We supply machine builders: people who make seedling planters, test stands and small packing machines. They want a small six-axis collaborative arm that they can bolt into their own machine, with a wrist camera and a two-finger gripper already on it. Plan for about 3,000 a year. It should lift 3 kg at the tool flange, camera and gripper counted in, and still leave at least 1.7 kg for the workpiece. Reach is 500 mm from the base axis to the wrist, with the tool pointing down. The three big joints should do 180°/s and the wrist joints 360°/s, repeating within ±0.2 mm. The base has to turn a full turn each way, and the elbow has to fold at least 140° each way. Some customers will take the gripper off and drive screws, so the last joint must turn without end.

The gripper opens to 85 mm, grips with at least 200 N and shuts within a second. People work beside these machines, so the arm must notice a contact and stop. If the power goes, the arm stays where it is and the gripper keeps its part. After a restart the arm knows its pose without a homing run.

It runs on 48 V from the customer's cabinet, about 100 W in normal work. Keep the whole thing under 14 kg, and the foot within 150 mm across, not counting the plug. The foot bolts down with four M6 on a 110 mm circle, with two 5 mm locating pins on the same circle. The tool face is ISO 9409-1-50-4-M6, with an eight-pin M8 socket beside it that gives 24 V at 0.5 A. Expect dust and splashes, so IP64.

The designer's answer:

**What the brief asks of each joint**

The links are 243.65 and 213.25 mm long, and the wrist adds 85.35 mm, so the wrist's centre reaches 542 mm from the shoulder axis. Stretched out flat, the tool face can stand 575 mm from that axis. There 3 kg alone asks 3 × 9.81 × 0.575 = 16.9 N m. With the arm's own weight, and the workpiece out at the pads, I estimate 36.6 N m at the shoulder, 18.8 at the elbow and 7.1 at wrist 1.

**1. One joint design in three sizes**

A single size would save tooling. But the large motor, gear and bearing set weighs 1,053 g against 327 g for the small one. Three large sets in the wrist add 2.18 kg at 457 mm or more, which is 9.8 N m at the shoulder: 46 N m in all, over the 40 that the gear is rated for. So there are two large joints, one medium and three small.

| Joint | Asked at rest, at most | Rated | Peak, at top speed |
|---|---|---|---|
| Base, shoulder | 36.6 N m | 40 | 56 N m, 180°/s |
| Elbow | 18.8 | 22.6 | 28 N m, 180°/s |
| Wrists | 7.1 | 7.8 | 12 N m, 360°/s |

**2. Strain wave gears of 100:1**

A planetary reducer with 3 arcminutes of play moves the tool 0.44 mm at 500 mm, which already breaks the ±0.2 mm. A strain wave gear has next to no play and leaves its middle free for wires. The big motors turn at 3,000 rpm and the wrist motors at 6,000. All make 37.7 V at top speed (0.12 V s × 314/s, or 0.06 × 628 in the wrists), and up to 44 V with peak current, so 48 V is enough. One crossed roller bearing round the gear's cup takes all output loads.

**3. Links that pass beside each other**

With all links in one plane, the forearm would hit the upper arm early. The forearm's axis runs 92.8 mm beside the upper tube's, which leaves 92.8 − 33 − 27 = 32.8 mm between the tubes. The elbow folds 160° each way before wrist 1 meets the shoulder.

**4. Wires through the axes**

Power, an RS-485 pair and earth run from board to board, through 8 mm bores in the joints. Sleeves grip the wires close under each cap, so a full turn spreads over 106 mm in the base and shoulder: 3,400°/m, where the wire bears 3,440. The last joint has a five-way slip ring instead, so the bare arm turns without end.

Camera and gripper need 24 V at 1.5 A and USB, which that slip ring can't carry. They get a 4.5 mm screened cable tied on outside. While it is fitted, wrist 3 is held to half a turn each way.

**5. A brake that needs little power**

A plain spring brake would make its coil hold off the full clamp force, 100 N in the large joint. Here that force stays on: a six-armed star is clamped between two linings on the motor shaft. When the power fails, a pin springs up between the arms with 0.2 to 0.5 N. From rest, an arm meets it within 0.6° at the joint. With the power on, the coil holds the pin down with 0.2 W.

The star slips at 2 × 0.35 × 100 N × 11.1 mm × 100 = 78 N m. That is above the 56 N m peak and below the 82 N m that the gear bears, though by only 5%, so the linings' friction has to be tested. The other sizes slip at 40 and 18 N m.

**6. Two encoders in each joint**

An optical wheel reads the motor. A magnetic absolute disc reads the output through the cable tube, so the joint's angle within a turn is known without a homing run. Its 18 bits are 0.012 mm at 500 mm. Contact is found from the motor currents and the difference between the encoders, so there is no torque sensor to fit.

**7. Closed shells with hidden screws**

Each joint sits in an A380 housing with its gear, seal, bearing and motor seats on one axis. Links meet in a spigot and sleeve, held by 8 to 12 radial screws. A rubber band with greased lips, over a polyester ring, covers the screws and closes the seam. PP caps press a foam gasket from 2 to 1.3 mm, and O-rings seal their screws.

**8. Fingers on links, driven by one worm**

Jaws on a straight rail need 42.5 mm of travel each side, so a rail longer than 85 mm on a palm that is 75 mm across at its base. Folding links fit. Each finger is a five-bar loop that springs and a stop keep parallel.

At 235 N a pad the two cranks need 2 × 235 N × 57.2 mm = 27 N m. The motor's 0.109 N m, through 590:1 at 42%, gives that. One worm between two bronze sectors keeps the fingers in step. Its lead angle is 4.8°, against a friction angle of about 5.5°, so it should hold without power.

**Making**

- Housings and elbow bend: die cast, as 18,000 housings a year carry the dies; then the seats are machined and the outside is painted. The slides need 1.5° of draft, and the seats 0.5 mm of stock.
- Caps: injection moulded. Bands: compression moulded. Gaskets and slide rings: die cut.
- Foot: forged hollow in 6061-T6, turned and milled. Arm tubes: turned from thick extruded tube, as their ends flare to the housings' size.
- Motor shafts, cable tubes, flanges and bearing plates: turned. Shafts and tubes are also hardened and ground where seals and bearings run.
- Gripper links: milled in 7075-T6. Palm shells and camera body: milled in 6061-T6. Spur gears: hobbed and hardened.
- Bought: gear sets with roller bearings, frameless motors, ball bearings, solenoids, encoders, slip ring, gripper motor, camera module, sockets and the 24 V converter for the cabinet.

**Assembly and service**

1. Bond the stator into the housing. Fit the shaft with its bearings and plate, then the gear, flange, brake, encoders and board. Test each joint on the bench.
2. Build up from the foot, feeding the wires through before each seam is screwed and covered.
3. Fit the slip ring, plug its leads into the tool board, fit the tool flange, then plug in the drive boards and close the caps.
4. Seal the camera's head into its body with silicone. Bolt on the camera, then the gripper, and tie the outer cable.

For service, a cap comes off with three screws. Brake and encoder discs aren't glued to the shaft, so they come out from the cap's end.

**Check against the brief**

The model that follows doesn't yet have the gripper's brake, seals and crank sensor that this list asks for. All three hold up the release.

- 3 kg at the flange: not shown yet. By estimate the shoulder and wrists have only about 9% in hand at full stretch, so the links have to be weighed, the torques worked out from that, and the arm tested warm.
- Workpiece: met as drawn, 3 − 0.16 − 0.9 = 1.94 kg; to be weighed again with the gripper's brake, seals and crank sensor.
- Reach: met, 542 mm against 500, also with the tool pointing down. Speeds: met on the motor figures, 180 and 360°/s at up to 44 of the 48 V.
- Repeatability ±0.2 mm: to be tested.
- Base travel: a full turn each way by calculation on the bare arm, but the wires then twist to within about 1% of what they bear, so their life is to be tested. With the gripper, its cable hangs from the upper arm to the cabinet and needs slack for those turns, to be tested. Elbow: met on the bare arm, 160°; the outer cable's loop there is to be tested. Software alone limits travel; there are no hard stops, so safety-rated limits have to be worked out before release.
- Endless last joint: met on the bare arm. With the gripper's cable it has half a turn each way.
- Gripper: opening met, 85 mm; shutting met, 45.8° at 80°/s = 0.57 s; force 235 N by calculation, to be tested.
- Contact stop: to be tested.
- Holding without power: missed on the arm, as each joint can turn up to 0.6° from rest before its brake catches. From the shoulder alone that is 6 mm at the tool (575 mm × 0.0105), and with elbow and wrist 1 up to 11 mm. After that the brakes hold by calculation. At top speed the star's arms pass the pin every 3.3 ms, in the wrists every 1.7, so whether it gets between them, and how far the arm runs on, has to be worked out. Question for the buyer: is that drop acceptable? Plain spring brakes would catch at once, but their coils would draw more power all day. The gripper misses it too: the worm's margin is small, so grip under vibration is to be tested. As a dropped part could hurt someone, the gripper's motor also needs a spring-applied brake; together with the gripper's seals and crank sensor it may add 1.94 − 1.7 = 0.24 kg at most, and its room in the palm has to be worked out.
- Pose after restart: met for each joint. The discs read one turn only, and with a turn miscounted the wires could be overtwisted. So the controller stores which half turn each joint is in, in memory that outlasts the power. That is enough unless a joint is forced round by over a quarter turn while the power is off; how the controller notices that is still to be worked out. The gripper's motor has only Hall sensors, so the controller stores its opening too, whenever the motor stands. If the power fails in mid-stroke, the emptied fingers have to shut once to find it again. That is a homing run, so the gripper misses this need until a crank gets an absolute sensor.
- 48 V: met. Camera and gripper need 24 V, at most 24 × 1.5 = 36 W, so a 60 W converter comes with the arm. It stands in the cabinet and runs on the same 48 V, and its draw counts toward the 100 W. 100 W: the arm alone takes 48 × 2.1 = 101 W by estimate; the camera's 3 W and the gripper's short strokes come on top, so the total is to be tested.
- Mass: met, 12.1 kg with the supply cable. Foot: met, 128 mm across and 142 over its socket, with the given bolt and pin pattern.
- Tool face: met, four M6 and a 6 mm pin hole on a 50 mm circle, round a 31.5 mm recess. Socket: met, eight pins, 24 V at 0.6 A.
- IP64: arm to be tested; camera and gripper missed. Silicone sealant, not in the model yet, has to fill the 0.2 mm round the camera's head, which would let water in. But the gripper's shells leave 0.3 mm round each crank's hub, which keeps out grit but not water, and the camera's board lies open to the palm. The gripper's motor and board need a closed room with a shaft seal round the worm. The space for its wall, between spur wheel and sectors, and the seal's drag on the grip have to be worked out.

Two more weak spots: the outer cable bends and twists hard near the ends of wrists 1 and 2, so work cycles should stay away from there; how far is to be tested. And a load on the pads' inner half, near the palm, can curl the fingers, so where a part may sit on them has to be worked out.

design.py (build123d, millimetres) builds the pieces and their assembly, and ends with product, the parts list, where each made piece names the folder of its shop programs. Its other words: bodies: what moves as one, the first standing still; joins: how the copies of a body hold; joints: a tree, each at 0 in the pose drawn; stops: copies that meet at the end of a range; loops: pins that close a linkage; couples: gears, screws, belts and cables; followers: pushed along until they touch; springs: their two ends; order: each copy with the way it comes from, and how far; show: about six seconds of the product at work; stands: false if it is held, hung or bolted down; mounted: what a wall, door or bench holds; yearly: how many are made in a year; spec: the ratings, loads, sizes and flows of such a product; drives: what moves each axis; tools: tool points with their payload; harnesses: wires and cables with their ends, holds and runs, cut to length; tolerances: datums, sizes and fits that matter, by piece. Part 1 of 4:

FILE: design.py
"""Six-axis collaborative arm, 3 kg payload and 500 reach, with a wrist camera and an 85 mm two-finger gripper."""

import math
from dataclasses import dataclass
from functools import cache

from build123d import *


# ---------------------------------------------------------------- axes
SHOULDER_HEIGHT, UPPER_ARM, FOREARM = 151.9, 243.65, 213.25
UPPER_ARM_OFFSET, WRIST_1_OFFSET, WRIST_2_OFFSET, TOOL_OFFSET = 119.8, 112.35, 85.35, 81.9
FOOT_ANGLE, BASE_ANGLE, SHOULDER_ANGLE, ELBOW_ANGLE = 28, 135, 28.5, 61.5  # the elbow's is taken from folded
WRIST_1_ANGLE, WRIST_2_ANGLE, WRIST_3_ANGLE = -32, -92.5, 82
ELBOW_LIMIT = 160  # each way from straight; further on, wrist 1 meets the shoulder
FINGER_ANGLE = 31  # closed from fully open

# ---------------------------------------------------------------- standard sizes
PITCH = {2.5: 0.45, 3: 0.5, 4: 0.7, 6: 1}
CLEARANCE = {2.5: 2.9, 3: 3.4, 4: 4.5, 6: 6.6}
CAP_HEAD = {2.5: (4.5, 2), 3: (5.5, 2.5), 4: (7, 3), 6: (10, 5)}  # ISO 4762: head, key
SUNK_HEAD = {2.5: (5.6, 1.5), 3: (6.72, 2)}  # ISO 10642: head, key
BUTTON_HEAD = {2.5: (4.7, 1.5, 1.4), 3: (5.7, 2, 1.65)}  # ISO 7380: head, key, height
BEARING_6802, BEARING_6704, BEARING_6700 = (15, 17.9, 24, 5), (20, 22.3, 27, 4), (10, 11.4, 15, 4)  # bore, inner ring, outside, width
THRUST_D, THRUST_W, THRUST_WASHER = 15, 4, 1  # needle cage AXK 0515 between two washers AS 0515
TIGHT = {3: 2.99, 4: 3.98, 5: 4.98, 6: 5.98}  # reamers for pressed m6 pins
LEAD_IN, SLIP, PRESS = 0.4, 0.04, 0.03  # chamfer; play of a pilot and interference of a hub, on diameter
REAM_STOCK, REAM_RUN_OUT, REAM_LEAD_IN = 0.2, 0.7, 0.3
STOCK, DRAFT = 0.5, 1.5  # die castings: machining stock, degrees on the slides


# ---------------------------------------------------------------- joint modules
@dataclass(frozen=True)
class Module:
    """A joint's sizes. z runs from the middle of the output seam to the cap, and x to the side port."""

    name: str
    r: float  # at the seams
    port_z: float
    port_x: float
    seam: float  # length of the sleeve under the band
    blend: float  # between barrel and port
    rim_slope: float
    top: float
    cap_crown: float  # how far the middle of the cap swells above that
    cap_tall: float  # degrees of taper at the cap's rim, away from the port
    cap_short: float  # and on the port's side
    bead_round: float  # radius on the bead at its rim
    cap_screw: float  # length of the one on the tall side
    seam_screw: tuple  # thread, length, count
    face: float  # back of the output flange's rim
    seat_z: float  # of the rigid spline in the housing
    roller: tuple  # crossed roller bearing round the gear's cup: pitch circle, outside, roller, floor of the inner ring
    gear: tuple  # strain wave set: size, pitch diameter, length of the cup, width of the rigid spline
    gear_screw: tuple  # circle, thread, length, count
    out_screw: tuple  # circle, thread, length, count, and the flange's floor under them; the dowels are as thick and as long
    motor: tuple  # outside, stator bore, rotor bore, stack
    nest: float  # how far the winding reaches over the front bearing
    spring_t: float  # strip of the brake's spring
    post_seat: float  # how deep the brake's post sits in the bearing plate
    board_r: float
    plugs: tuple  # series of the bus's, pins of the motor's, and how far out the shaft's, the port's and the motor's stand

    def __post_init__(self):
        rim_r, stack = self.r + BARREL_FLARE, self.motor[3]
        cup = self.seat_z - self.gear[2]
        pot = cup - self.roller[3]
        seal = self.seat_z + WAVE_ROOM + SEAL_LEAD_IN
        front = seal + SEAL_W + SEAL_SHOULDER + PRELOAD_W
        stator = front + BEARING_6802[3] + RUNNING_GAP + END_TURN - self.nest
        rear = stator + stack + END_TURN + RUNNING_GAP
        fixed = rear + PLATE_LAND + CIRCLIP_T
        brake = fixed + BEARING_6704[3]
        self.__dict__.update(
            rim_r=rim_r, rim_z=self.port_z + self.r + 0.5, sleeve_r=self.r - GROOVE, spigot_r=self.r - GROOVE - SLEEVE_WALL, mouth_r=self.r - SKIRT,
            recess_z=self.face + RUNNING_GAP, pot_z=pot, cup_z=cup, spline_z=self.seat_z - self.gear[3], seal_z=seal, front_z=front, stator_z=stator, rear_z=rear, fixed_z=fixed, brake_z=brake,
            plate_z=rear + PLATE_SPIGOT, plate_top=rear + PLATE_T, board_z=rear + PLATE_T + STANDOFF, stator_r=self.motor[0] / 2, tongue=self.post_seat - PLATE_T,
            post_r=self.motor[0] / 2 + POST_OUT, boss_r=rim_r - CAP_SCREW_IN, lead_r=self.motor[0] / 2 - 3, cable_r=self.board_r - 4, flex_boss=self.out_screw[0] / 2 + self.out_screw[1],
            gear_head_z=self.seat_z + GEAR_THREAD - self.gear_screw[2], out_head_z=pot - self.out_screw[4], cup_room=self.gear[1] / 2 + 1, grip_z=self.top - CAP_WALL - BUS_ROOM,
        )


BARREL_FLARE, WALL, SKIRT, WEB, HAUNCH, GEAR_THREAD = 1.5, 3, 2.2, 4.5, 8.5, 5  # housing
GROOVE, SLEEVE_WALL, SEAM_GAP, SCREW_SINK, SLIDE_RING_T = 1.6, 2.6, 0.4, 0.2, 0.5  # seams
BAND_T, BAND_BEAD, LIP, LIP_SQUEEZE, SLIDE_RING_SLIT = 1.3, 0.3, 0.7, 0.15, 1
RUNNING_GAP, WAVE_ROOM, END_TURN, PILOT, PILOT_PLAY = 0.5, 1, 3.5, 1, 0.02
SEAL_D, TUBE_SEAL_D, SEAL_W, SEAL_OVER, PRELOAD_W = 21, 14, 3, 0.25, 1
SEAL_LEAD_IN, SEAL_CHAMFER, SEAL_TAPER, SEAL_SHOULDER, SEAL_SHOULDER_D = 0.7, 30, 15, 0.8, 18  # lead-ins: depth, degrees if milled and if turned
SHAFT_D, SHAFT_BORE, SHAFT_FLAT, REAR_D, REAR_FLAT, ROTOR_COLLAR = 15, 11, 6.8, 20, 9.3, 1.5
TUBE_D, TUBE_BORE, TUBE_TIP, TUBE_UNDER, TUBE_PRESS = 10, 8, 9, 0.01, 0.02
TUBE_HUB_D, TUBE_HUB_L, TUBE_STOP = 12, 5, 1.5  # its seat in the roller bearing
OUT_SPREAD = 0.65  # from a flange dowel to its screws, as a share of their mean pitch
PLATE_T, PLATE_SPIGOT, PLATE_LAND, PLATE_GROOVE = 4, 1.5, 0.7, 28.2
POST_OUT, POST_R, STANDOFF, STUD, BOARD_T, BOARD_HOLE = 3.5, 3, 13, 6, 1.6, 9
GROMMET_BORE, GROMMET_D, GROMMET_LIP, GROMMET_GRIP, BUS_ROOM = 2.5, 11, 0.8, 2, 8
WASHER_D, WASHER_T, LINING_T, STAR_T, BRAKE_SPRING_W, BRAKE_SPRING_FREE, WHEEL_T, CIRCLIP_T, CIRCLIP_GROOVE = 24.2, 0.8, 0.5, 1, 2.2, 4.2, 1, 0.6, 19
STAR_R, STAR_HUB_R, STAR_ARM, STAR_ARMS, BRAKE_SPRING_TURNS, BRAKE_SPRING_WAVES = 18.5, 13.5, 3.5, 6, 3, 4
PIN_R, PIN_D, PIN_L, PIN_BORE, PIN_DEPTH, PIN_COLLAR, PIN_COLLAR_T, PIN_Z, PIN_STROKE = 21.3, 4.4, 12, 3.1, 11, 8, 1.7, 0.3, 2
PIN_POST_D, PIN_POST_H, PIN_SPRING = 3, 8, (0.2, 2.8, 6.7)  # its spring: wire, outside, free length
TONGUE_W, TONGUE_IN, TONGUE_NOTCH = 7, 1, 12  # under the wrists' posts: width, reach inside the stator's seat, and its notch in the housing
SOLENOID, SOLENOID_LEGS, PLUNGER_D, PIN_HOLE = (10, 10, 11), 8, 2, 6.2
STAR_Z = WASHER_T + LINING_T  # this and the next heights count from the top of the rear bearing
BRAKE_SPRING_Z = 2 * STAR_Z + STAR_T
CIRCLIP_Z = BRAKE_SPRING_Z + BRAKE_SPRING_W + WHEEL_T
SHAFT_END, TUBE_END, MOTOR_RING_TOP, OUTPUT_HUB_Z, OUTPUT_RING_TOP, SHIM_T = 8.2, 9, 9.4, 4.8, 10.4, 0.7
TUBE_SEAL_Z = -SEAL_LEAD_IN - SEAL_W
MOTOR_RING, OUTPUT_RING, OUTPUT_RING_T, OUTPUT_HUB, OUTPUT_READER = (30.4, 36.4), 29, 1.5, 12.5, 11.24  # optical track; magnetic disc, and its reader's radius
CAP_WALL, CAP_BEAD, CAP_SCREW_IN, CAP_SCREW, CAP_GRIP, CAP_WELL, GASKET_W, GASKET_T, GASKET_GAP = 2, 1, 5.8, 16, 6, 6.2, 3.1, 2, 1.3
CAP_ANGLES, CAP_BOSS_D, CAP_NOSE, CAP_OVERHANG, CAP_SECTIONS = (60, 300, 180), 7.2, 5.5, 0.4, [k / 20 for k in range(19)]
SCREW_SEAL, SCREW_GLAND = (2.8, 0.8), (4.9, 0.6)  # O-ring under each head: bore, cord; its recess: diameter, depth
POST_ANGLES, PIN_ANGLE, LEAD_ANGLE, CABLE_ANGLE = (90, 210, 330), 140, 255, 10
PLUG_ANGLES, PLUG_SLOT = (70, 0, LEAD_ANGLE), {"XH": (20.7, 6.6), "PH": (16.6, 5.4)}
BUS, TOOL_BUS = ["+48V", "+48V", "GND", "GND", "A", "B", "PE"], ["+48V", "GND", "A", "B", "PE"]  # nets in the order of a plug's pins
FUSED_BUS = ["+48V_1", "+48V_2", *BUS[2:]]  # as it leaves a wrist's board
TOOL_IO, GRIP_LEADS = ["AI2", "AI3", "DI1", "DI0", "+24V", "DO1", "DO0", "GND"], ["U", "V", "W", "GND", "+3V3", "H1", "H2", "H3"]

LARGE = Module(
    "Large", r=42.5, port_z=60, port_x=UPPER_ARM_OFFSET - 60, seam=8.5, blend=11, rim_slope=22, top=108.5, cap_crown=0.5, cap_tall=5, cap_short=20, bead_round=1, cap_screw=30,
    seam_screw=(3, 8, 12), face=6, seat_z=31, roller=(61, 79, 3, 4), gear=(20, 50.8, 29, 7.5), gear_screw=(72, 3, 25, 12), out_screw=(27, 4, 16, 8, 5.5), motor=(60, 36, 26, 21),
    nest=3, spring_t=0.38, post_seat=PLATE_T, board_r=38, plugs=("XH", 6, 20, 20, 20),
)
MEDIUM = Module(
    "Medium", r=36.5, port_z=55, port_x=50, seam=8.5, blend=7.5, rim_slope=18, top=106, cap_crown=4, cap_tall=2, cap_short=4, bead_round=1.8, cap_screw=30,
    seam_screw=(3, 8, 10), face=6, seat_z=27.5, roller=(51.5, 67, 2.5, 3.5), gear=(17, 43.2, 26.5, 6.5), gear_screw=(61, 3, 20, 12), out_screw=(21, 4, 14, 6, 4.5), motor=(50, 30, 22, 18),
    nest=3, spring_t=0.31, post_seat=PLATE_T, board_r=32.5, plugs=("XH", 3, 20, 20, 20),
)
SMALL = Module(
    "Small", r=31, port_z=WRIST_2_OFFSET - 40, port_x=40, seam=7, blend=4.2, rim_slope=13, top=88.5, cap_crown=1.5, cap_tall=5, cap_short=14, bead_round=1, cap_screw=20,
    seam_screw=(2.5, 6, 8), face=5, seat_z=23, roller=(43, 56, 2, 2.5), gear=(14, 35.6, 23.5, 6), gear_screw=(51, 2.5, 20, 12), out_screw=(18, 3, 10, 6, 3), motor=(38, 25, 18, 10),
    nest=0, spring_t=0.23, post_seat=6, board_r=27.5, plugs=("PH", 3, 15.9, 15.9, 15.9),
)

# ---------------------------------------------------------------- foot, tubes, elbow, tool flange
FOOT_R, FOOT_RIM, FOOT_NECK, FOOT_BORE = 64, 18, 77, 72
FOOT_CIRCLE, FOOT_POCKET, FOOT_LUG, FOOT_DOWEL, FOOT_DOWEL_ANGLES = 110, 13, 12, 5, (0, 180)
BASE_SOCKET_Z, BASE_SOCKET_R, BASE_SOCKET_D, BASE_SOCKET_FACE = 20, 58, 20, 34  # on the far side; the face leaves room for a 22 mm socket wrench
FOOT_MOUTH, FOOT_LEDGE, LEDGE_ANGLES, LEDGE_THREAD = 90, 16, (25, 62, 155), 9  # the ledge behind the end cap takes two earth screws and the bus's clip
UPPER_TUBE, FOREARM_TUBE, COLLAR = (66, 52), (54, 46), 4  # outside and bore; length of the ends at full size
BEND_X, BEND_WALL, BEND_MITRE = 50, 4, 43.5
BEND_Z = UPPER_ARM_OFFSET + WRIST_2_OFFSET - WRIST_1_OFFSET - MEDIUM.port_z
UPPER_TUBE_L, FOREARM_TUBE_L = UPPER_ARM - LARGE.port_x - MEDIUM.port_x, FOREARM - BEND_X - SMALL.port_x
TOOL_L, TOOL_FLOOR, TOOL_LEDGE, TOOL_WELL_R = TOOL_OFFSET - SMALL.port_z, 11, 13.5, 18.5
TOOL_D, TOOL_RECESS, TOOL_RECESS_DEPTH, TOOL_CIRCLE, TOOL_DOWEL = 63, 31.5, 6.5, 50, 6  # ISO 9409-1-50-4-M6
TOOL_SOCKET_Z, TOOL_SOCKET_R, TOOL_SOCKET_D, TOOL_SOCKET_H, TOOL_FLAT = -20.5, 30, 8, 7, 14
TOOL_BOARD_R, TOOL_BOARD_SCREWS, TOOL_PLUGS = 25.5, [(-22, 0), (22, 0)], [(0, 16), (0, -9)]

# ---------------------------------------------------------------- camera and gripper: z from the gripper's spigot, fingers in the xz plane
CAMERA_T, SPIGOT_H, SPIGOT_D, SPIGOT_PLAY, PALM_D = 10.5, 3, 71, 0.12, 75
LOBE_R, LOBE_SPAN, LOBE_ROUND, LOBE_TOP, LOBE_SLOPE = 49, 68, 9, SPIGOT_H - 0.3, 30  # the rim stays clear of the palm, which seats on its spigot's end alone
CAMERA_FLOOR, CAMERA_HEAD_Y, CAMERA_SCREWS = -6, -42.6, [(0, 5), (0, -22)]
CONTACTS, CONTACT_Y = [-3.81, -1.27, 1.27, 3.81], 14
OUTLET_D = 8  # the cable's gland, M8 x 1, on the back of the lobe and along the axis of wrist 3
OUTER_CABLE_D, TIE_W, TIE_T, TIE_LIFT, TIE_HEAD = 4.5, 3, 1.2, 3, (5, 5, 4)
PALM_T, PALM_SHOULDER, PALM_ROUND, PALM_EDGE, PALM_TOP, PALM_TOP_X, PALM_CHEEK = 24, 36.5, 6, 4.5, 86, 21, 12
PALM_BOSS_D, PALM_BOSS_Y, SPRING_WELL_D, SPRING_WELL_Y, SPRING_ARBOR = 15, 14.3, 11.5, 8, 8
PALM_SLOT, PALM_ROOM_R, PALM_ROOM_ROUND, PALM_CEILING = 10, 33.5, 5.2, 33
HUB_GAP, UPPER_WALL, LOWER_WALL = 0.3, (79, 87), (273, 313)  # between these angles the shells close round each crank's hub
SECTOR_NECK, SECTOR_FILLET = 60, 8  # degrees each way to where a sector's flanks meet its hub, and the radius there
SECTOR_LAP, SECTOR_SWING = 5.5, 63  # from its pivot to where it is of full thickness; degrees left free for its rim
WORM_POCKET = [(15.4, 7.2), (10.8, 9.2)]  # width and depth of its two steps
PALM_SCREW, BLOCK_SCREW, MOUNT_SCREW, FRAME_SCREW = (31.5, 38.5), (13.2, 81), (27, 17), (22, 7.8)
SCREW_SEAT_Y, MOUNT_SEAT, LOCATING_PIN, LAMP_Z = 8, 29, (-31, 7), 9
BLOCK_W, BLOCK_TOP, BLOCK_Z, BLOCK_BOSS = 32, 90, 77.5, 19
CRANK_PIVOT, INNER_PIVOT = Vector(30.6, 54.9), Vector(12.7, 61.4)
CRANK, INNER_LINK = Vector(31.5, -3.75), Vector(37.2, 43.45)  # as they stand when open
KNUCKLE, OUTER_LINK = CRANK_PIVOT - INNER_PIVOT, INNER_LINK - CRANK
FINGER_TRAVEL, WRAP_TRAVEL, OPENING = 45.8, 20, 85
LINK_W, LINK_T, CRANK_T, TIP_T, SIDE_PLAY, HUB_R = 12, 24, 9.6, 14.4, 0.2, 9
PIVOT_D, BUSH_D, BUSH_L, SHORT_BUSH, EYE_BUSH, STOP_D, STOP_ALONG, LAP_CIRCLE = 5, 7, 4, 3, (6, 5), 4, 10, 12
PAD_W, PAD_L, PAD_T, RUBBER_T, PAD_Z, BLADE_T, BLADE_TOP, PAD_SCREWS = 22, 37.5, 5, 1.5, 6.65, 7, 37.5, (13.5, 29.3)
PAD_X = OPENING / 2 + RUBBER_T + PAD_T - (INNER_PIVOT + INNER_LINK).X  # the pad's back, from the fingertip's pivot
SPRING_WIRE, SPRING_R, SPRING_TURNS, SPRING_PITCH, SPRING_BEND, SPRING_LEG, SPRING_HOLE, SPRING_GROOVE = 1, 4.8, 5, 1.05, 1.5, 1.6, 1.5, 2
SPRING_PRELOAD = 30  # degrees, with the fingers shut
WORM_MODULE, SECTOR_TEETH, SECTOR_SPAN, SECTOR_RIM, WORM_L, WORM_NECK, WORM_PLAY = 1.25, 37, 7, 25, 18, 11, 0.15  # one start at 4.8 degrees, self-locking
FINE_MODULE, SPUR_MODULE, PINION_TEETH, LAY_TEETH, WHEEL_TEETH = 0.3, 0.5, 17, 64, 72  # motor to lay gear, lay gear to worm
PINION_BORE, PINION_FLAT, LAY_PIN, LAY_PIN_L, LAY_HUB, WHEEL_BORE = 3, 1.1, 4, 14, 6.5, 6
LAY_FLOOR, FINE_Z, FINE_W, SPUR_Z, SPUR_W = 25.2, 25.4, 2.8, 28.5, 4
BACKLASH = {WORM_MODULE: 0.13, SPUR_MODULE: 0.04, FINE_MODULE: 0.03}  # off each gear's teeth
LOWER_THRUST, UPPER_THRUST = SPUR_Z - THRUST_W, BLOCK_Z + THRUST_W - RUNNING_GAP  # their seats in frame and block
FRAME_Z, FRAME_TOP, MOTOR_Y, GRIP_MOTOR, GRIP_MOTOR_CIRCLE, GRIP_MOTOR_SHAFT = 20.5, 28, -14.5, (36, 15), 22, 21.5
GRIP_BOARD_Z, GRIP_BOARD_POSTS, GRIP_PLUG = 1.9, [(-24, 0), (24, 0), (0, 24)], (0, 9)
SECTOR_R, WORM_LEAD, GRIP_STANDOFF = WORM_MODULE * SECTOR_TEETH / 2, math.pi * WORM_MODULE, FRAME_Z - GRIP_BOARD_Z - BOARD_T
WORM_R = CRANK_PIVOT.X - SECTOR_R
FINE_CENTRES, SPUR_CENTRES = FINE_MODULE * (PINION_TEETH + LAY_TEETH) / 2, SPUR_MODULE * (PINION_TEETH + WHEEL_TEETH) / 2
LAY_ANGLE = math.degrees(math.asin((SPUR_CENTRES ** 2 + MOTOR_Y ** 2 - FINE_CENTRES ** 2) / (2 * SPUR_CENTRES * MOTOR_Y)))
LAY = Vector(SPUR_CENTRES, 0).rotate(Axis.Z, LAY_ANGLE)

UP, DOWN = (Align.CENTER, Align.CENTER, Align.MIN), (Align.CENTER, Align.CENTER, Align.MAX)
CUT, FLIP = Mode.SUBTRACT, Rot(180, 0, 0)


# ================================================================ sketches and features
def tan(degrees):
    return math.tan(math.radians(degrees))


def polar(r, degrees, z=0):
    return Vector(r * math.cos(math.radians(degrees)), r * math.sin(math.radians(degrees)), z)


def heading(v):
    return math.degrees(math.atan2(v.Y, v.X))


def circle_of(d, count, z=0, start=0):
    return [Pos(polar(d / 2, start + 360 * k / count, z)) for k in range(count)]


def corners(x, y):
    return [(x, y), (-x, y), (-x, -y), (x, -y)]


def radial(r, degrees, z=0):
    """A place on a cylinder, with its z pointing outward."""
    return Rot(0, 0, degrees) * Pos(r, 0, z) * Rot(0, 90, 0)


def outline(points, plane=Plane.XY):
    """A closed sketch through points (u, v); a third number rounds that corner, or chamfers it if negative."""
    with BuildSketch(plane) as sketch:
        with BuildLine():
            Polyline([p[:2] for p in points], close=True)
        make_face()
        for u, v, size in (p for p in points if len(p) == 3):
            (fillet if size > 0 else chamfer)(sketch.vertices().sort_by_distance((u, v, 0))[0], abs(size))
    return sketch.sketch


def mirrored(points):
    """Both halves of an outline, from its right one."""
    return points + [(-u, *rest) for u, *rest in points[::-1]]


def half_section(points):
    return outline(points, Plane.XZ)


def ring_section(bore, outside, z0, z1, edge=0):
    edges = (-edge,) if edge else ()
    return half_section([(bore / 2, z0), (outside / 2, z0, *edges), (outside / 2, z1, *edges), (bore / 2, z1)])


def drill(places, d, depth):
    with Locations(*places):
        Cylinder(d / 2, depth, align=DOWN, mode=CUT)


def counterbore(places, d, height):
    with Locations(*places):
        Cylinder(d / 2, height, align=UP, mode=CUT)


def tap_drill_depth(d, depth):
    return depth + 1.6 * PITCH[d]


def tap(places, d, depth):
    drill(places, d, depth)
    drill(places, d - PITCH[d], tap_drill_depth(d, depth))


def ream(places, d, depth):
    """A blind reamed hole, drilled a little deeper."""
    drill(places, d, depth)
    drill(places, round(d - REAM_STOCK, 1), depth + REAM_RUN_OUT)


def lead_in(places, d):
    with Locations(*places):
        Cone(d / 2 - REAM_LEAD_IN, d / 2 + REAM_LEAD_IN, 2 * REAM_LEAD_IN, align=DOWN, mode=CUT)


def both_faces(places, thickness):
    """The two mouths of through holes, from their middles."""
    return [p * side * Pos(0, 0, thickness / 2) for p in places for side in (Pos(), FLIP)]


def tooth_outline(module, teeth):
    """Involute teeth of 20 degrees, with one on +x."""
    pitch_r, pressure = module * teeth / 2, math.radians(20)
    base, root, tip = pitch_r * math.cos(pressure), pitch_r - 1.25 * module, pitch_r + module
    involute = lambda a: math.tan(a) - a
    half = lambda r: math.degrees(math.pi / 2 / teeth - BACKLASH[module] / 2 / pitch_r + involute(pressure) - involute(math.acos(min(base / r, 1))))
    radii = [max(base, root) + (tip - max(base, root)) * k / 2 for k in range(3)]
    with BuildSketch() as sketch:
        with BuildLine():
            for centre in (360 * k / teeth for k in range(teeth)):
                for side in (-1, 1):
                    ThreePointArc([polar(r, centre + side * half(r)) for r in radii])
                    if root < base:
                        Line(polar(root, centre + side * half(root)), polar(base, centre + side * half(base)))
                Line(polar(tip, centre - half(tip)), polar(tip, centre + half(tip)))
                Line(polar(root, centre + half(root)), polar(root, centre + 360 / teeth - half(root)))
        make_face()
    return sketch.sketch


# ================================================================ seams: a spigot in a sleeve, radial screws under a band
def port(s):
    return Location(Plane((s.port_x, 0, s.port_z), x_dir=(0, 0, 1), z_dir=(1, 0, 0)))


def seam_screws(s, r=None):
    count = s.seam_screw[2]
    return [radial(r or s.sleeve_r - SCREW_SINK, 360 * (k + 0.5) / count) for k in range(count)]


def sleeve_profile(s, z=0, way=1):
    """From the band's shoulder over the sleeve's end to the bottom of its bore."""
    near, far = z - way * s.seam / 2, z + way * s.seam / 2
    return [(s.sleeve_r, near), (s.sleeve_r, far), (s.spigot_r, far, -LEAD_IN), (s.spigot_r, near - way * RUNNING_GAP)]


def cut_sleeve(s, place):
    beyond = s.seam / 2 + 2 * STOCK
    cutter = half_section([(0, beyond), (s.r + 1, beyond), (s.r + 1, -s.seam / 2), *sleeve_profile(s), (0, -s.seam / 2 - RUNNING_GAP)])
    revolve(place * cutter, place.z_axis, mode=CUT)


def countersink_seam(s, place):
    d, places = s.seam_screw[0], [place * p for p in seam_screws(s)]
    mouth, hole = SUNK_HEAD[d][0] / 2 + SCREW_SINK + 0.05, CLEARANCE[d] / 2
    drill(places, CLEARANCE[d], SLEEVE_WALL + 1)
    with Locations(*[p * Pos(0, 0, SCREW_SINK + 0.05) for p in places]):
        Cone(hole, mouth, mouth - hole, align=DOWN, mode=CUT)


def cast_sleeve(s):
    """The sleeve as it leaves the die."""
    return half_section([(0, -s.seam / 2), (s.sleeve_r + STOCK, -s.seam / 2), (s.sleeve_r + STOCK, s.seam / 2 + STOCK), (0, s.seam / 2 + STOCK)])


def sleeve_core(s, depth):
    r, end = s.spigot_r - STOCK + 0.2, s.seam / 2 + STOCK
    return half_section([(0, end), (r, end), (r - depth * tan(DRAFT), end - depth), (0, end - depth)])


def make_band(s):
    """At its moulded size: it is stretched into the seam's groove, which keeps it; two beads press on the slide ring, and a greased lip on each wall."""
    inside = s.sleeve_r + SLIDE_RING_T
    outside, low, high = inside + BAND_T, -s.seam / 2 - LIP_SQUEEZE, s.seam / 2 + SEAM_GAP + LIP_SQUEEZE
    lip = lambda z, way: [(inside, z + way * 2 * LIP), (inside - BAND_BEAD, z + way * LIP), (inside + 0.5, z), (inside + 0.8, z), (outside, z + way * LIP)]
    with BuildPart() as band:
        revolve(half_section(lip(low, 1) + lip(high, -1)[::-1]), Axis.Z)
    return band.part


def slide_ring_span(s):
    return 360 - math.degrees(SLIDE_RING_SLIT / s.sleeve_r)


def make_slide_ring(s):
    with BuildPart() as ring:
        revolve(ring_section(2 * s.sleeve_r, 2 * (s.sleeve_r + SLIDE_RING_T), 0, s.seam), Axis.Z, slide_ring_span(s))
    return ring.part


# ================================================================ housing, cap and gasket
def rim_plane(s):
    """The sloping face under the cap, with its origin on the axis."""
    return Plane(Pos(0, 0, rim_height(s, 0)) * Rot(0, -s.rim_slope, 0))


def rim_height(s, x):
    return s.rim_z - (s.rim_r - x) * tan(s.rim_slope)


def barrel_r(s, z):
    return s.r + BARREL_FLARE * (z - s.seam / 2) / (s.rim_z - s.seam / 2)


def barrel_section(s, z0, z1, inset=0):
    return Rot(0, 0, 180) * half_section([(0, z0), (barrel_r(s, z0) - inset, z0), (barrel_r(s, z1) - inset, z1), (0, z1)])


def cap_holes(s):
    """Where the cap's screws pass the rim."""
    return [Pos(p.X, p.Y, rim_height(s, p.X)) for p in (polar(s.boss_r, a) for a in CAP_ANGLES)]


def cap_seats(s):
    return [p * Pos(0, 0, length - CAP_GRIP) for p, length in zip(cap_holes(s), (CAP_SCREW, CAP_SCREW, s.cap_screw))]


def posts(s, z):
    return [Pos(polar(s.post_r, a, z)) for a in POST_ANGLES]


def lugs(r, width, angles, z=0, length=12):
    """Tongues that run outward from a round end at r."""
    with BuildSketch(Plane.XY.offset(z)) as sketch:
        for a in angles:
            with Locations(polar(r + length / 2, a)):
                SlotCenterToCenter(length, width, rotation=a)
    return sketch.sketch


@cache
def housing_skin(s):
    with BuildPart() as skin:
        revolve(barrel_section(s, s.seam / 2 + SEAM_GAP - STOCK, s.top + s.blend), Axis.Z)
        with Locations(port(s) * Pos(0, 0, -s.seam / 2) * Rot(0, 0, 180)):
            Cylinder(s.r, s.port_x - s.seam / 2, align=DOWN)
        fillet(skin.edges().filter_by(GeomType.BSPLINE), s.blend)
        split(bisect_by=rim_plane(s), keep=Keep.BOTTOM)
        revolve(port(s) * cast_sleeve(s), port(s).z_axis)
    return skin.part


@cache
def gear_core(s):
    """The room that the slide from the output end leaves"""
    mouth, seat, relief = s.seam / 2 + SEAM_GAP - STOCK, s.seat_z - STOCK, s.seat_z + WAVE_ROOM
    bore, wave, seal, shoulder = s.roller[1] / 2 - STOCK + 0.2, s.cup_room, SEAL_D / 2 - STOCK, s.seal_z + SEAL_W - STOCK
    with BuildPart() as core:
        revolve(half_section([
            (0, mouth), (s.mouth_r - STOCK + 0.2, mouth), (s.mouth_r - STOCK, s.face), (bore, s.face), (bore - (seat - s.face) * tan(DRAFT), seat, 0.8),
            (wave + 0.3, seat), (wave, relief, 0.8), (seal + 0.2, relief), (seal, shoulder), (SEAL_SHOULDER_D / 2 - STOCK + 0.2, shoulder),
            (SEAL_SHOULDER_D / 2 - STOCK, s.front_z - PRELOAD_W + STOCK), (0, s.front_z - PRELOAD_W + STOCK),
        ]), Axis.Z)
    return core.part


@cache
def motor_core(s):
    """The room that the slide from the cap's end leaves round the stator sleeve, its ribs and posts, and the bosses of the gear's screws"""
    floor, web, top, step = s.seat_z + WEB, s.seat_z + WAVE_ROOM + WEB, s.plate_z + STOCK, s.stator_z + STOCK
    seat, spring, boss = BEARING_6802[2] / 2 - STOCK, s.front_z - PRELOAD_W + STOCK, s.front_z + BEARING_6802[3] - 0.5
    sleeve, bosses = s.stator_r + WALL, [a for a in range(0, 360, 360 // s.gear_screw[3]) if a not in CAP_ANGLES]
    with BuildPart() as core:
        revolve(Rot(0, 0, 180) * half_section([
            (0, spring), (seat, spring), (seat + 0.25, boss), (seat + 3, boss), (seat + 3.3, web, 0.8), (s.stator_r - 1.2, web, 0.8), (s.stator_r - 0.9, step), (s.stator_r - 0.3, top),
            (sleeve, top), (sleeve + (top - floor) * tan(DRAFT), floor, 0.8), (barrel_r(s, floor) - WALL, floor, 1), (barrel_r(s, s.top) - WALL, s.top), (0, s.top),
        ]), Axis.Z)
        with Locations(*posts(s, floor - 1)):
            Cone(POST_R + (top - floor) * tan(1), POST_R, top - floor + 1, align=UP, mode=CUT)
        extrude(lugs(s.boss_r, CAP_BOSS_D + 2 * (s.rim_z - floor) * tan(0.6), CAP_ANGLES, floor - 1), s.top - floor, taper=0.6, mode=CUT)
        extrude(lugs(sleeve + 0.5, 2 * POST_R, CAP_ANGLES, floor - 1), s.plate_z - floor, taper=1, mode=CUT)
        extrude(lugs(sleeve + 0.5, s.gear_screw[1] + WALL, bosses, s.seat_z), HAUNCH, taper=DRAFT, mode=CUT)
        split(bisect_by=rim_plane(s), keep=Keep.BOTTOM)
    return core.part


@cache
def port_core(s):
    """The room that the slide from the port leaves: open to the motor's room above the web"""
    with BuildPart() as core:
        revolve(port(s) * sleeve_core(s, s.port_x), port(s).z_axis)
        revolve(barrel_section(s, 0, s.top, WALL), Axis.Z, mode=CUT)
        add(gear_wall(s), mode=CUT)
    return core.part


def gear_wall(s):
    with BuildPart() as wall:
        revolve(barrel_section(s, 0, s.top), Axis.Z)
        split(bisect_by=Plane(Pos(s.r, 0, s.seat_z + HAUNCH + 1.2) * Rot(0, 2 * DRAFT, 0)), keep=Keep.BOTTOM)
    return wall.part


def gear_screws(s, z):
    return [p * FLIP for p in circle_of(s.gear_screw[0], s.gear_screw[3], z)]


def out_dowels(s, z):
    return circle_of(s.out_screw[0], s.out_screw[3] // 2, z, 180 / s.out_screw[3])


def out_screws(s, z):
    """In pairs between the dowels, with equal webs between all holes."""
    return [Rot(0, 0, side * OUT_SPREAD * 360 / s.out_screw[3]) * p * FLIP for p in out_dowels(s, z) for side in (-1, 1)]


CAP_SPOT_D, CAP_SPOT, CAP_THREAD, POST_THREAD = 6, 1.3, 6, 4.8  # spot face in the rim and its depth; depths of tapped holes


def make_housing(s):
    bore, seat, spring, seal, shoulder = s.roller[1] / 2, BEARING_6802[2] / 2, s.front_z - PRELOAD_W, SEAL_D / 2, s.seal_z + SEAL_W
    with BuildPart() as housing:
        add(housing_skin(s))
        for core in (gear_core(s), motor_core(s), port_core(s)):
            add(core, mode=CUT)
        # Gear bore, seal bore with its lead-in and shoulder, bearing seat and stator bore, in line
        revolve(half_section([
            (0, 0), (s.r + 1, 0), (s.r + 1, s.seam / 2 + SEAM_GAP), (s.mouth_r, s.seam / 2 + SEAM_GAP), (s.mouth_r, s.recess_z), (bore, s.recess_z, -LEAD_IN),
            (bore, s.seat_z), (seal + (s.seal_z - s.seat_z) * tan(SEAL_CHAMFER), s.seat_z), (seal, s.seal_z), (seal, shoulder), (SEAL_SHOULDER_D / 2, shoulder),
            (SEAL_SHOULDER_D / 2, spring), (seat, spring), (seat, s.stator_z), (s.stator_r, s.stator_z),
            (s.stator_r, s.plate_z, -LEAD_IN), (s.stator_r + WALL + 0.1, s.plate_z), (s.stator_r + WALL + 0.1, s.plate_z + 1), (0, s.plate_z + 1),
        ]), Axis.Z, mode=CUT)
        if s.tongue:
            counterbore([pin_place(s, -s.post_seat - RUNNING_GAP)], TONGUE_NOTCH, s.post_seat)
        counterbore(posts(s, s.plate_z), 2 * POST_R + 0.2, 1)
        tap(posts(s, s.plate_z), 2.5, POST_THREAD)
        tap(gear_screws(s, s.seat_z), s.gear_screw[1], GEAR_THREAD + 0.8)
        spots = [p * Pos(0, 0, -CAP_SPOT) for p in cap_holes(s)]
        counterbore(spots, CAP_SPOT_D, 3)
        tap(spots, 3, CAP_THREAD)
        cut_sleeve(s, port(s))
        countersink_seam(s, port(s))
    return housing.part


def cap_flank(s, side, inset):
    """Points on the cap's outline, a cubic from the rim over the shoulder to the crown, on the port's side (1) or opposite."""
    taper = s.cap_short if side > 0 else s.cap_tall
    r, low, top = s.rim_r + CAP_OVERHANG - inset, rim_height(s, side * (s.rim_r - inset)), s.top + s.cap_crown - inset
    rim, corner, crown = Vector(side * r, low), Vector(side * (r - (top - low) * tan(taper)), top), Vector(0, top)
    return [rim * (1 - t) ** 3 + corner * 3 * t * (1 - t) + crown * t**3 for t in CAP_SECTIONS]


def cap_dome(s, inset=0):
    """The cap's outside, or the room inside a wall of that thickness: one smooth dome, whose sections level out from the sloping rim to the crown."""
    sections = []
    for a, b in zip(cap_flank(s, -1, inset), cap_flank(s, 1, inset)):
        with BuildSketch(Pos((a + b).X / 2, 0, (a + b).Y / 2) * Rot(0, -heading(b - a), 0)) as section:
            Ellipse((b - a).length / 2, (b - a).X / 2)
        sections.append(section.sketch)
    with BuildPart() as dome:
        loft(sections)
    return dome.part


@cache
def cap_skin(s):
    """The cap as one solid, with its bead, the wells of its screws with recesses for their O-rings, and under each a nose that stops on the housing."""
    rim = rim_plane(s).offset(GASKET_GAP)
    with BuildPart() as bead:
        with Locations((0, 0, rim_height(s, -s.rim_r) - 2)):
            Cone(s.rim_r + CAP_BEAD + 0.2, s.rim_r + CAP_BEAD - 0.4, s.rim_r, align=UP)
        split(bisect_by=rim.offset(3), keep=Keep.BOTTOM)
        fillet(bead.edges().filter_by(GeomType.ELLIPSE), s.bead_round)
    with BuildPart() as skin:
        add(cap_dome(s))
        add(bead.part)
        split(bisect_by=rim, keep=Keep.TOP)
        with Locations(*[p * Pos(0, 0, -CAP_SPOT) for p in cap_holes(s)]):
            Cone(CAP_NOSE / 2, CAP_NOSE / 2 + 5 * tan(1), 5, align=UP)
        with Locations(*cap_seats(s)):
            Cone(CAP_WELL / 2, CAP_WELL / 2 + 0.4, 16, align=UP, mode=CUT)
        drill(cap_seats(s), *SCREW_GLAND)
    return skin.part


@cache
def cap_room(s):
    """The cap's hollow, with the bosses and holes of its screws"""
    low = rim_height(s, -s.rim_r) - 3
    with BuildPart() as room:
        add(cap_dome(s, CAP_WALL))
        extrude(lugs(s.boss_r, 6, CAP_ANGLES, low), s.top + s.cap_crown - low, taper=-0.6, mode=CUT)
        for angle, seat in zip(CAP_ANGLES, cap_seats(s)):
            extrude(lugs(s.boss_r, CAP_WELL + 2.8, [angle], seat.position.Z - CAP_WALL), 16, taper=-1, mode=CUT)
            with Locations(seat):
                Cone(1.6 + (seat.position.Z - low) * tan(0.6), 1.6, seat.position.Z - low, align=DOWN)
    return room.part


def make_cap(s):
    with BuildPart() as cap:
        add(cap_skin(s))
        add(cap_room(s), mode=CUT)
    return cap.part


def make_gasket(s):
    stretch, r = 1 / math.cos(math.radians(s.rim_slope)), barrel_r(s, rim_height(s, 0))
    holes = [(p.position.X * stretch, p.position.Y) for p in cap_holes(s)]
    with BuildPart() as gasket:
        with BuildSketch():
            with Locations((s.rim_r - r, 0)):
                Ellipse(r * stretch, r)
                Ellipse((r - GASKET_W) * stretch, r - GASKET_W, mode=CUT)
            with Locations(*holes):
                Circle(CAP_SPOT_D / 2 + GASKET_T + 0.1)
                Circle(CAP_SPOT_D / 2, mode=CUT)
        extrude(amount=GASKET_T)
    return gasket.part


# ================================================================ made pieces inside a joint
DOWEL_PLAY, FLANGE_DOWEL_PLAY, DOWEL_PRESS, BELL_MOUTH, DISH_WALL = 0.03, 0.1, 0.01, 2, 3.5


def flange_blank(s):
    """A dish that reaches into the next link's port; the roller bearing's inner ring sits in it."""
    half, spigot, well, bore = s.seam / 2, s.spigot_r - SLIP / 2, s.roller[0] / 2, TUBE_BORE / 2
    with BuildPart() as flange:
        revolve(half_section([
            (bore, s.out_head_z, BELL_MOUTH), (well + DISH_WALL + half + s.out_head_z, s.out_head_z), (well + DISH_WALL, -half), (spigot, -half, -LEAD_IN), (spigot, half),
            (s.mouth_r - 0.3, half), (s.mouth_r - 0.3, s.face, -0.3), (well, s.face, -LEAD_IN), (well, s.pot_z), (bore, s.pot_z, -0.3),
        ]), Axis.Z)
    return flange.part


def flange_wall(s):
    return s.spigot_r - s.roller[0] / 2


def make_output_flange(s):
    with BuildPart() as flange:
        add(flange_blank(s))
        drill(out_screws(s, s.out_head_z), CLEARANCE[s.out_screw[1]], s.out_screw[4])
        drill(out_dowels(s, s.pot_z), s.out_screw[1] + FLANGE_DOWEL_PLAY, s.out_screw[4])
        lead_in(out_dowels(s, s.pot_z), s.out_screw[1] + FLANGE_DOWEL_PLAY)
        drill(seam_screws(s, s.spigot_r), s.seam_screw[0], flange_wall(s) + 1)
    return flange.part


def tube_span(s):
    """The heights of its pressed end, of the start of its taper, and of its tip."""
    high = s.brake_z + TUBE_END
    return s.pot_z + TUBE_STOP, high - (TUBE_D - TUBE_TIP) / 2 / tan(SEAL_TAPER), high


def make_cable_tube(s, stock=0):
    """Keeps the wires off the motor shaft, and carries the output's encoder. It is pressed up to a shoulder in the roller bearing; its tapered end opens the seal's lip."""
    (low, taper, high), r = tube_span(s), (TUBE_D - TUBE_UNDER) / 2 + stock
    with BuildPart() as tube:
        revolve(half_section([(TUBE_BORE / 2, low, -0.2), (r, low, -0.3 - stock), (r, taper), (TUBE_TIP / 2 + stock, high), (TUBE_BORE / 2, high, -0.2)]), Axis.Z)
    return tube.part


def wave_span(s):
    return s.spline_z, s.seat_z + 0.3


def make_motor_shaft(s, stock=0):
    """With so much stock on the journals, which are ground."""
    journal, rear, rotor, well = SHAFT_D / 2 + 0.005 + stock, REAR_D / 2 + 0.005 + stock, s.motor[2] / 2 - SLIP / 2, BEARING_6700[2] / 2 - 0.005
    shoulder, collar, back = BEARING_6802[1] / 2 - 0.2, max(rotor + 1, BEARING_6704[1] / 2 + 0.5), BEARING_6704[1] / 2 - 0.1
    (low, flat), high, front, stop, groove = wave_span(s), s.brake_z + SHAFT_END, s.front_z + BEARING_6802[3], s.stator_z + s.motor[3], s.brake_z + CIRCLIP_Z
    seal, relief = TUBE_SEAL_D / 2, s.brake_z + BEARING_6700[3]
    with BuildPart() as shaft:
        revolve(half_section([
            (SHAFT_BORE / 2, low), (journal, low, -LEAD_IN - stock), (journal, front), (shoulder, front), (shoulder, s.stator_z), (rotor, s.stator_z + 0.6), (rotor, stop),
            (collar, stop), (collar, stop + ROTOR_COLLAR), (back, stop + ROTOR_COLLAR), (back, s.fixed_z), (rear, s.fixed_z), (rear, high, -0.3 - stock),
            (well + 0.1, high, -LEAD_IN), (well + 0.1, relief + LEAD_IN), (well, relief), (well, s.brake_z), (seal + SEAL_LEAD_IN * tan(SEAL_TAPER), s.brake_z),
            (seal, s.brake_z - SEAL_LEAD_IN), (seal, s.brake_z + TUBE_SEAL_Z), (SHAFT_BORE / 2, s.brake_z + TUBE_SEAL_Z),
        ]), Axis.Z)
        revolve(ring_section(CIRCLIP_GROOVE, REAR_D + 1, groove - 0.1, groove + CIRCLIP_T), Axis.Z, mode=CUT)
        with Locations((SHAFT_FLAT + 1, 0, flat)):
            Box(2, SHAFT_D, flat - low, align=DOWN, mode=CUT)  # drives the wave generator
        with Locations((REAR_FLAT + 1, 0, s.brake_z - 0.2)):
            Box(2, REAR_D, SHAFT_END + 1, align=UP, mode=CUT)  # drives the brake's washers and the code wheel
    return shaft.part


PLATE_HUB_R, PLATE_LIP, PLATE_BORE, LEAD_NOTCH = 15, 0.8, 25.2, 7


def make_bearing_plate(s):
    """Holds the rear bearing both ways, between a lip and a ring in its groove. Its rim keeps the bus off the brake star."""
    seat, top, rim = BEARING_6704[2] / 2, s.brake_z + PLATE_LIP, s.post_r + POST_R
    edge = () if s.tongue else (-0.3,)  # beside a tongue the spigot is milled, and the housing's lead-in guides it
    with BuildPart() as plate:
        revolve(half_section([
            (seat, s.rear_z, -0.2), (s.stator_r - SLIP / 2, s.rear_z, *edge), (s.stator_r - SLIP / 2, s.plate_z), (rim, s.plate_z), (rim, s.plate_top),
            (PLATE_HUB_R, s.plate_top), (PLATE_HUB_R, top, -0.3), (PLATE_BORE / 2, top), (PLATE_BORE / 2, s.brake_z), (seat, s.brake_z),
        ]), Axis.Z)
        if s.tongue:  # deepens the seat of the brake's post
            with BuildSketch(Plane.XY.offset(s.rear_z - s.tongue)):
                Rectangle(rim + 1, TONGUE_W, rotation=PIN_ANGLE, align=(Align.MIN, Align.CENTER))
                Circle(rim, mode=Mode.INTERSECT)
                Circle(s.stator_r - TONGUE_IN, mode=CUT)
            extrude(amount=s.tongue + PLATE_SPIGOT)
        revolve(ring_section(PLATE_BORE, PLATE_GROOVE, s.fixed_z - CIRCLIP_T, s.fixed_z + 0.1), Axis.Z, mode=CUT)
        extrude(lugs(s.boss_r, 9, CAP_ANGLES), top, mode=CUT)  # clear of the cap's bosses
        extrude(lugs(max(s.lead_r + 1.5, PLATE_HUB_R + 0.2 + LEAD_NOTCH / 2), LEAD_NOTCH, [LEAD_ANGLE]), top, mode=CUT)  # the motor's leads
        drill(posts(s, s.plate_top), CLEARANCE[2.5], PLATE_T)
        drill([pin_place(s)], TIGHT[PIN_POST_D], s.post_seat)  # the brake pin's post
        lead_in([pin_place(s)], TIGHT[PIN_POST_D])
    return plate.part

def make_brake_star():
    with BuildPart() as star:
        with BuildSketch() as sketch:
            Circle(STAR_HUB_R)
            with PolarLocations(STAR_R / 2, STAR_ARMS):
                RectangleRounded(STAR_R, STAR_ARM, 0.3)
            fillet([v for v in sketch.vertices() if abs(math.hypot(v.X, v.Y) - STAR_HUB_R) < 0.01], 1)
            Circle(REAR_D / 2 + 0.1, mode=CUT)
        extrude(amount=STAR_T)
    return star.part


def d_section(d, flat, play=0):
    """The section of a flatted shaft, or of the hole that it drives."""
    with BuildSketch() as section:
        Circle((d + play) / 2)
        split(bisect_by=Plane.YZ.offset(flat + play / 2), keep=Keep.BOTTOM)
    return section.sketch


def make_friction_washer():
    with BuildPart() as washer:
        Cylinder(WASHER_D / 2, WASHER_T, align=UP)
        extrude(d_section(REAR_D, REAR_FLAT, 0.2), WASHER_T, mode=CUT)
    return washer.part


def solenoid_place():
    return Rot(0, 0, PIN_ANGLE) * Pos(PIN_R, 0)


def pin_place(s, z=0):
    return Pos(polar(PIN_R, PIN_ANGLE, s.plate_top + z))


def make_brake_pin():
    """A thimble that slides on its post alone, drawn pushed down. With the power off, the spring inside lifts its collar between the star's arms."""
    r, collar, bore = PIN_D / 2, PIN_COLLAR / 2, PIN_BORE / 2
    with BuildPart() as pin:
        revolve(half_section([
            (0, PIN_DEPTH), (bore, PIN_DEPTH), (bore, 0, -0.3), (collar, 0, -0.2), (collar, PIN_COLLAR_T, -0.2), (r, PIN_COLLAR_T, 0.5), (r, PIN_L, -0.2), (0, PIN_L),
        ]), Axis.Z)
    return pin.part


def phases(pins):
    return [phase for phase in "WVU" for _ in range(pins // 3)]


def grommet_places(s, z):
    """Where the cables from the port and from the shaft pass the board."""
    return [Pos(polar(s.cable_r, CABLE_ANGLE, z)), Pos(0, 0, z)]


def make_drive_board(s):
    with BuildPart() as board:
        with BuildSketch():
            Circle(s.board_r)
            with Locations(*grommet_places(s, 0)):
                Circle(BOARD_HOLE / 2, mode=CUT)
            RectangleRounded(*PLUG_SLOT[s.plugs[0]], 1.1, rotation=PIN_ANGLE, mode=CUT)  # the board lifts off over the plug of the shaft's cable
            add(lugs(s.boss_r, 10.6, CAP_ANGLES), mode=CUT)
            add(lugs(s.cable_r, 7, [CABLE_ANGLE]), mode=CUT)
            add(lugs(s.stator_r + WALL + 1, LEAD_NOTCH, [LEAD_ANGLE]), mode=CUT)
            with Locations(*posts(s, 0)):
                Circle(1.35, mode=CUT)
            with Locations(solenoid_place()):
                Circle(PIN_HOLE / 2, mode=CUT)
                with GridLocations(SOLENOID_LEGS, SOLENOID_LEGS, 2, 2):
                    Circle(0.5, mode=CUT)
        extrude(amount=BOARD_T)
    return board.part


# ================================================================ bought pieces inside a joint
def make_ring(bore, outside, width, edge=0):
    with BuildPart() as ring:
        revolve(ring_section(bore, outside, 0, width, edge), Axis.Z)
    return ring.part


def ball_track(bearing, gap):
    r, middle, depth = bearing[1] / 2 + gap, bearing[3] / 2, (bearing[1] - bearing[0]) / 4
    return [(r, 0), (r, middle - depth), (r - depth, middle), (r, middle + depth), (r, bearing[3])]


def make_inner_ring(bearing):
    with BuildPart() as ring:
        revolve(half_section([(bearing[0] / 2, 0, -0.2), *ball_track(bearing, 0), (bearing[0] / 2, bearing[3], -0.2)]), Axis.Z)
    return ring.part


def make_outer_ring(bearing):
    """With its balls and shields, which lie below the rings' faces."""
    bore, inner, outside, width = bearing
    land, ((r, _), *track, _) = (outside - inner + bore) / 2, ball_track(bearing, 0.1)
    with BuildPart() as ring:
        revolve(half_section([
            (outside / 2, 0, -0.2), (land, 0), (land, 0.3), (r, 0.3), *track, (r, width - 0.3), (land, width - 0.3), (land, width), (outside / 2, width, -0.2),
        ]), Axis.Z)
    return ring.part


def make_lip_seal(bore, outside):
    """Its lip points down, toward the grease."""
    r, case = bore / 2, (outside + SEAL_OVER) / 2
    with BuildPart() as seal:
        revolve(half_section([
            (case, 0, -0.3), (case, SEAL_W, -0.2), (case - 1, SEAL_W), (r + 0.6, SEAL_W - 0.5), (r, 1.2), (r, 0.5), (r + 0.7, 0.5), (case - 1, 1.8), (case - 1, 0),
        ]), Axis.Z)
    return seal.part


def make_screw_seal():
    """At its free size, under a screw's head. It clings to the shank, and is squeezed by a quarter in a recess that it fills to 80 %."""
    bore, cord = SCREW_SEAL
    with BuildPart() as ring:
        with Locations((0, 0, -SCREW_GLAND[1] / 2)):
            Torus((bore + cord) / 2, cord / 2)
    return ring.part


def make_grommet():
    """Slit on one side, so that it closes round the laid wires"""
    r, groove, lip = GROMMET_BORE / 2, BOARD_HOLE / 2 + 0.15, GROMMET_D / 2
    with BuildPart() as grommet:
        revolve(half_section([
            (r, -GROMMET_LIP, 0.5), (lip, -GROMMET_LIP, -0.5), (lip, 0), (groove, 0), (groove, BOARD_T), (lip, BOARD_T), (lip, BOARD_T + GROMMET_LIP, -0.5), (r, BOARD_T + GROMMET_LIP, 0.5),
        ]), Axis.Z)
    return grommet.part


def sleeve_length(s):
    return s.grip_z + GROMMET_GRIP / 2 - s.board_z


def make_bus_sleeve(s):
    """A slit grommet that grips only at its tip, close under the cap, so that the wires twist over the joint's whole length"""
    r, groove, lip, top, collar = GROMMET_BORE / 2, BOARD_HOLE / 2 + 0.15, GROMMET_D / 2, sleeve_length(s), BOARD_T + GROMMET_LIP
    with BuildPart() as sleeve:
        revolve(half_section([
            (r + 1.5, -GROMMET_LIP, 0.5), (lip, -GROMMET_LIP, -0.5), (lip, 0), (groove, 0), (groove, BOARD_T), (lip, BOARD_T), (lip, collar, -0.5), (groove, collar),
            (r + 2, top, 0.5), (r, top, 0.5), (r, top - GROMMET_GRIP), (r + 1, top - GROMMET_GRIP - 1),
        ]), Axis.Z)
    return sleeve.part


def raceway(s, gap):
    r, middle, half = s.roller[0] / 2 + gap, (s.gear_head_z + s.spline_z) / 2, s.roller[2] / math.sqrt(2)
    return [(r, middle - half), (r + half, middle), (r, middle + half)]


def make_roller_inner(s):
    """A pot round the flexspline, which its recess centres. Its hub holds the cable tube, and its dowel holes are ground to K6."""
    r, bore, hub, top = (s.roller[0] - PILOT_PLAY) / 2, (TUBE_D - PRESS) / 2, s.cup_z + TUBE_HUB_L, s.spline_z - RUNNING_GAP
    floor, stop = s.cup_z + PILOT, s.pot_z + TUBE_STOP
    with BuildPart() as ring:
        revolve(half_section([
            (TUBE_BORE / 2, s.pot_z, -0.3), (r, s.pot_z, -LEAD_IN), *raceway(s, -PILOT_PLAY / 2), (r, top), (s.cup_room, top), (s.cup_room, floor, 1.5), (s.flex_boss, floor, -0.2),
            (s.flex_boss, s.cup_z), (TUBE_HUB_D / 2, s.cup_z), (TUBE_HUB_D / 2, hub, -0.3), (bore, hub, -0.3), (bore, stop), (TUBE_BORE / 2, stop, -0.2),
        ]), Axis.Z)
        drill(out_screws(s, s.pot_z), CLEARANCE[s.out_screw[1]], s.roller[3])
        drill(out_dowels(s, s.cup_z), s.out_screw[1], s.roller[3])
        lead_in(out_dowels(s, s.cup_z), s.out_screw[1])
    return ring.part


def make_roller_outer(s):
    """The housing's bore centres it and the rigid spline alike."""
    inside, outside = s.roller[0] / 2 + 0.1, (s.roller[1] - PILOT_PLAY) / 2
    with BuildPart() as ring:
        revolve(half_section([(outside, s.gear_head_z, -0.2), (inside, s.gear_head_z), *raceway(s, 0.1), (inside, s.spline_z), (outside, s.spline_z, -LEAD_IN)]), Axis.Z)
        drill(gear_screws(s, s.gear_head_z), CLEARANCE[s.gear_screw[1]], s.spline_z - s.gear_head_z)
    return ring.part


def boss_height(s):
    """Of the flexspline, which the flange's screws all but pass."""
    return s.out_head_z + s.out_screw[2] + 0.5 - s.cup_z


def make_flexspline(s):
    r, low, high, boss, bore = s.gear[1] / 2, s.cup_z + PILOT + RUNNING_GAP, s.cup_z + boss_height(s), s.flex_boss - PILOT_PLAY / 2, TUBE_HUB_D / 2 + 0.1
    with BuildPart() as cup:
        revolve(half_section([
            (bore, s.cup_z), (boss, s.cup_z, -0.2), (boss, low), (r - 0.3, low, 1), (r - 0.3, s.spline_z), (r, s.spline_z), (r, s.seat_z),
            (r - 0.7, s.seat_z), (r - 0.7, low + 0.4, 0.6), (boss, low + 0.4), (boss, high), (bore, high),
        ]), Axis.Z)
        drill(out_screws(s, s.cup_z), s.out_screw[1], boss_height(s))
        counterbore(out_dowels(s, s.cup_z), s.out_screw[1] + DOWEL_PLAY, boss_height(s))
    return cup.part


def make_rigid_spline(s):
    with BuildPart() as ring:
        revolve(ring_section(s.gear[1] + 0.2, s.roller[1] - PILOT_PLAY, s.spline_z, s.seat_z, LEAD_IN), Axis.Z)
        drill(gear_screws(s, s.spline_z), CLEARANCE[s.gear_screw[1]], s.gear[3])
    return ring.part


def make_wave_generator(s):
    (low, high), r = wave_span(s), s.gear[1] / 2 - 0.8
    with BuildPart() as cam:
        with BuildSketch(Plane.XY.offset(low)):
            Ellipse(r, r - 0.4)
            Circle((SHAFT_D + SLIP) / 2, mode=CUT)
            with Locations((SHAFT_FLAT + SLIP / 2 + 1, 0)):
                Rectangle(2, 8)
        extrude(amount=high - low)
        for z in (low, high - 1):  # between the rings of its flexible bearing
            revolve(ring_section(2 * r - 8, 2 * r - 3, z, z + 1), Axis.Z, mode=CUT)
    return cam.part


def make_stator(s):
    outside, bore, _, stack = s.motor
    with BuildPart() as stator:
        revolve(ring_section(bore, outside - SLIP, s.stator_z, s.stator_z + stack, 0.2), Axis.Z)
        revolve(ring_section(bore + 1, outside - 3, s.stator_z - END_TURN, s.stator_z + stack + END_TURN, 0.8), Axis.Z)
    return stator.part


def make_rotor(s):
    return make_ring(s.motor[2], s.motor[1] - 1, s.motor[3], 0.3)


def make_motor_ring():
    """A steel code wheel with a mirror track on its raised rim; the brake's spring holds it against the circlip."""
    (inside, outside), low = (d / 2 for d in MOTOR_RING), CIRCLIP_Z - WHEEL_T
    with BuildPart() as ring:
        revolve(half_section([
            (0, low), (inside + WHEEL_T, low, -0.5), (inside + WHEEL_T, MOTOR_RING_TOP - WHEEL_T), (outside, MOTOR_RING_TOP - WHEEL_T), (outside, MOTOR_RING_TOP), (inside, MOTOR_RING_TOP),
            (inside, CIRCLIP_Z), (0, CIRCLIP_Z),
        ]), Axis.Z)
        extrude(d_section(REAR_D, REAR_FLAT, SLIP), CIRCLIP_Z, mode=CUT)
    return ring.part


def make_output_ring():
    """The joint's only encoder magnet: two fine tracks on a steel disc. It is pressed on by its hub until its lip holds the shim on the tube's end, and pulled off for service."""
    bore, back, lip = (TUBE_D - TUBE_UNDER - TUBE_PRESS) / 2, OUTPUT_RING_TOP - OUTPUT_RING_T, TUBE_END + SHIM_T
    with BuildPart() as ring:
        revolve(half_section([
            (bore, OUTPUT_HUB_Z), (OUTPUT_HUB / 2, OUTPUT_HUB_Z), (OUTPUT_HUB / 2, back), (OUTPUT_RING / 2, back), (OUTPUT_RING / 2, OUTPUT_RING_TOP),
            (TUBE_BORE / 2, OUTPUT_RING_TOP, 0.5), (TUBE_BORE / 2, lip), (bore, lip),
        ]), Axis.Z)
    return ring.part


def make_brake_spring(s):
    """Three waved turns, crest to crest, drawn a little into their seats."""
    low, rise = s.brake_z + BRAKE_SPRING_Z - 0.1, (BRAKE_SPRING_W + 0.3) / BRAKE_SPRING_TURNS - s.spring_t
    with BuildPart() as spring:
        for turn in range(BRAKE_SPRING_TURNS):
            z = lambda a: low + turn * (rise + s.spring_t - 0.05) + rise * math.sin(math.radians(BRAKE_SPRING_WAVES * a / 2 + 90 * turn + 45)) ** 2
            rims = [Edge.make_spline([polar(d / 2, a, z(a)) for a in (11.25 * k for k in range(32))], periodic=True) for d in (REAR_D + 0.4, WASHER_D)]
            add(Solid.extrude(Face.make_surface_from_curves(*rims), (0, 0, s.spring_t)))
    return spring.part
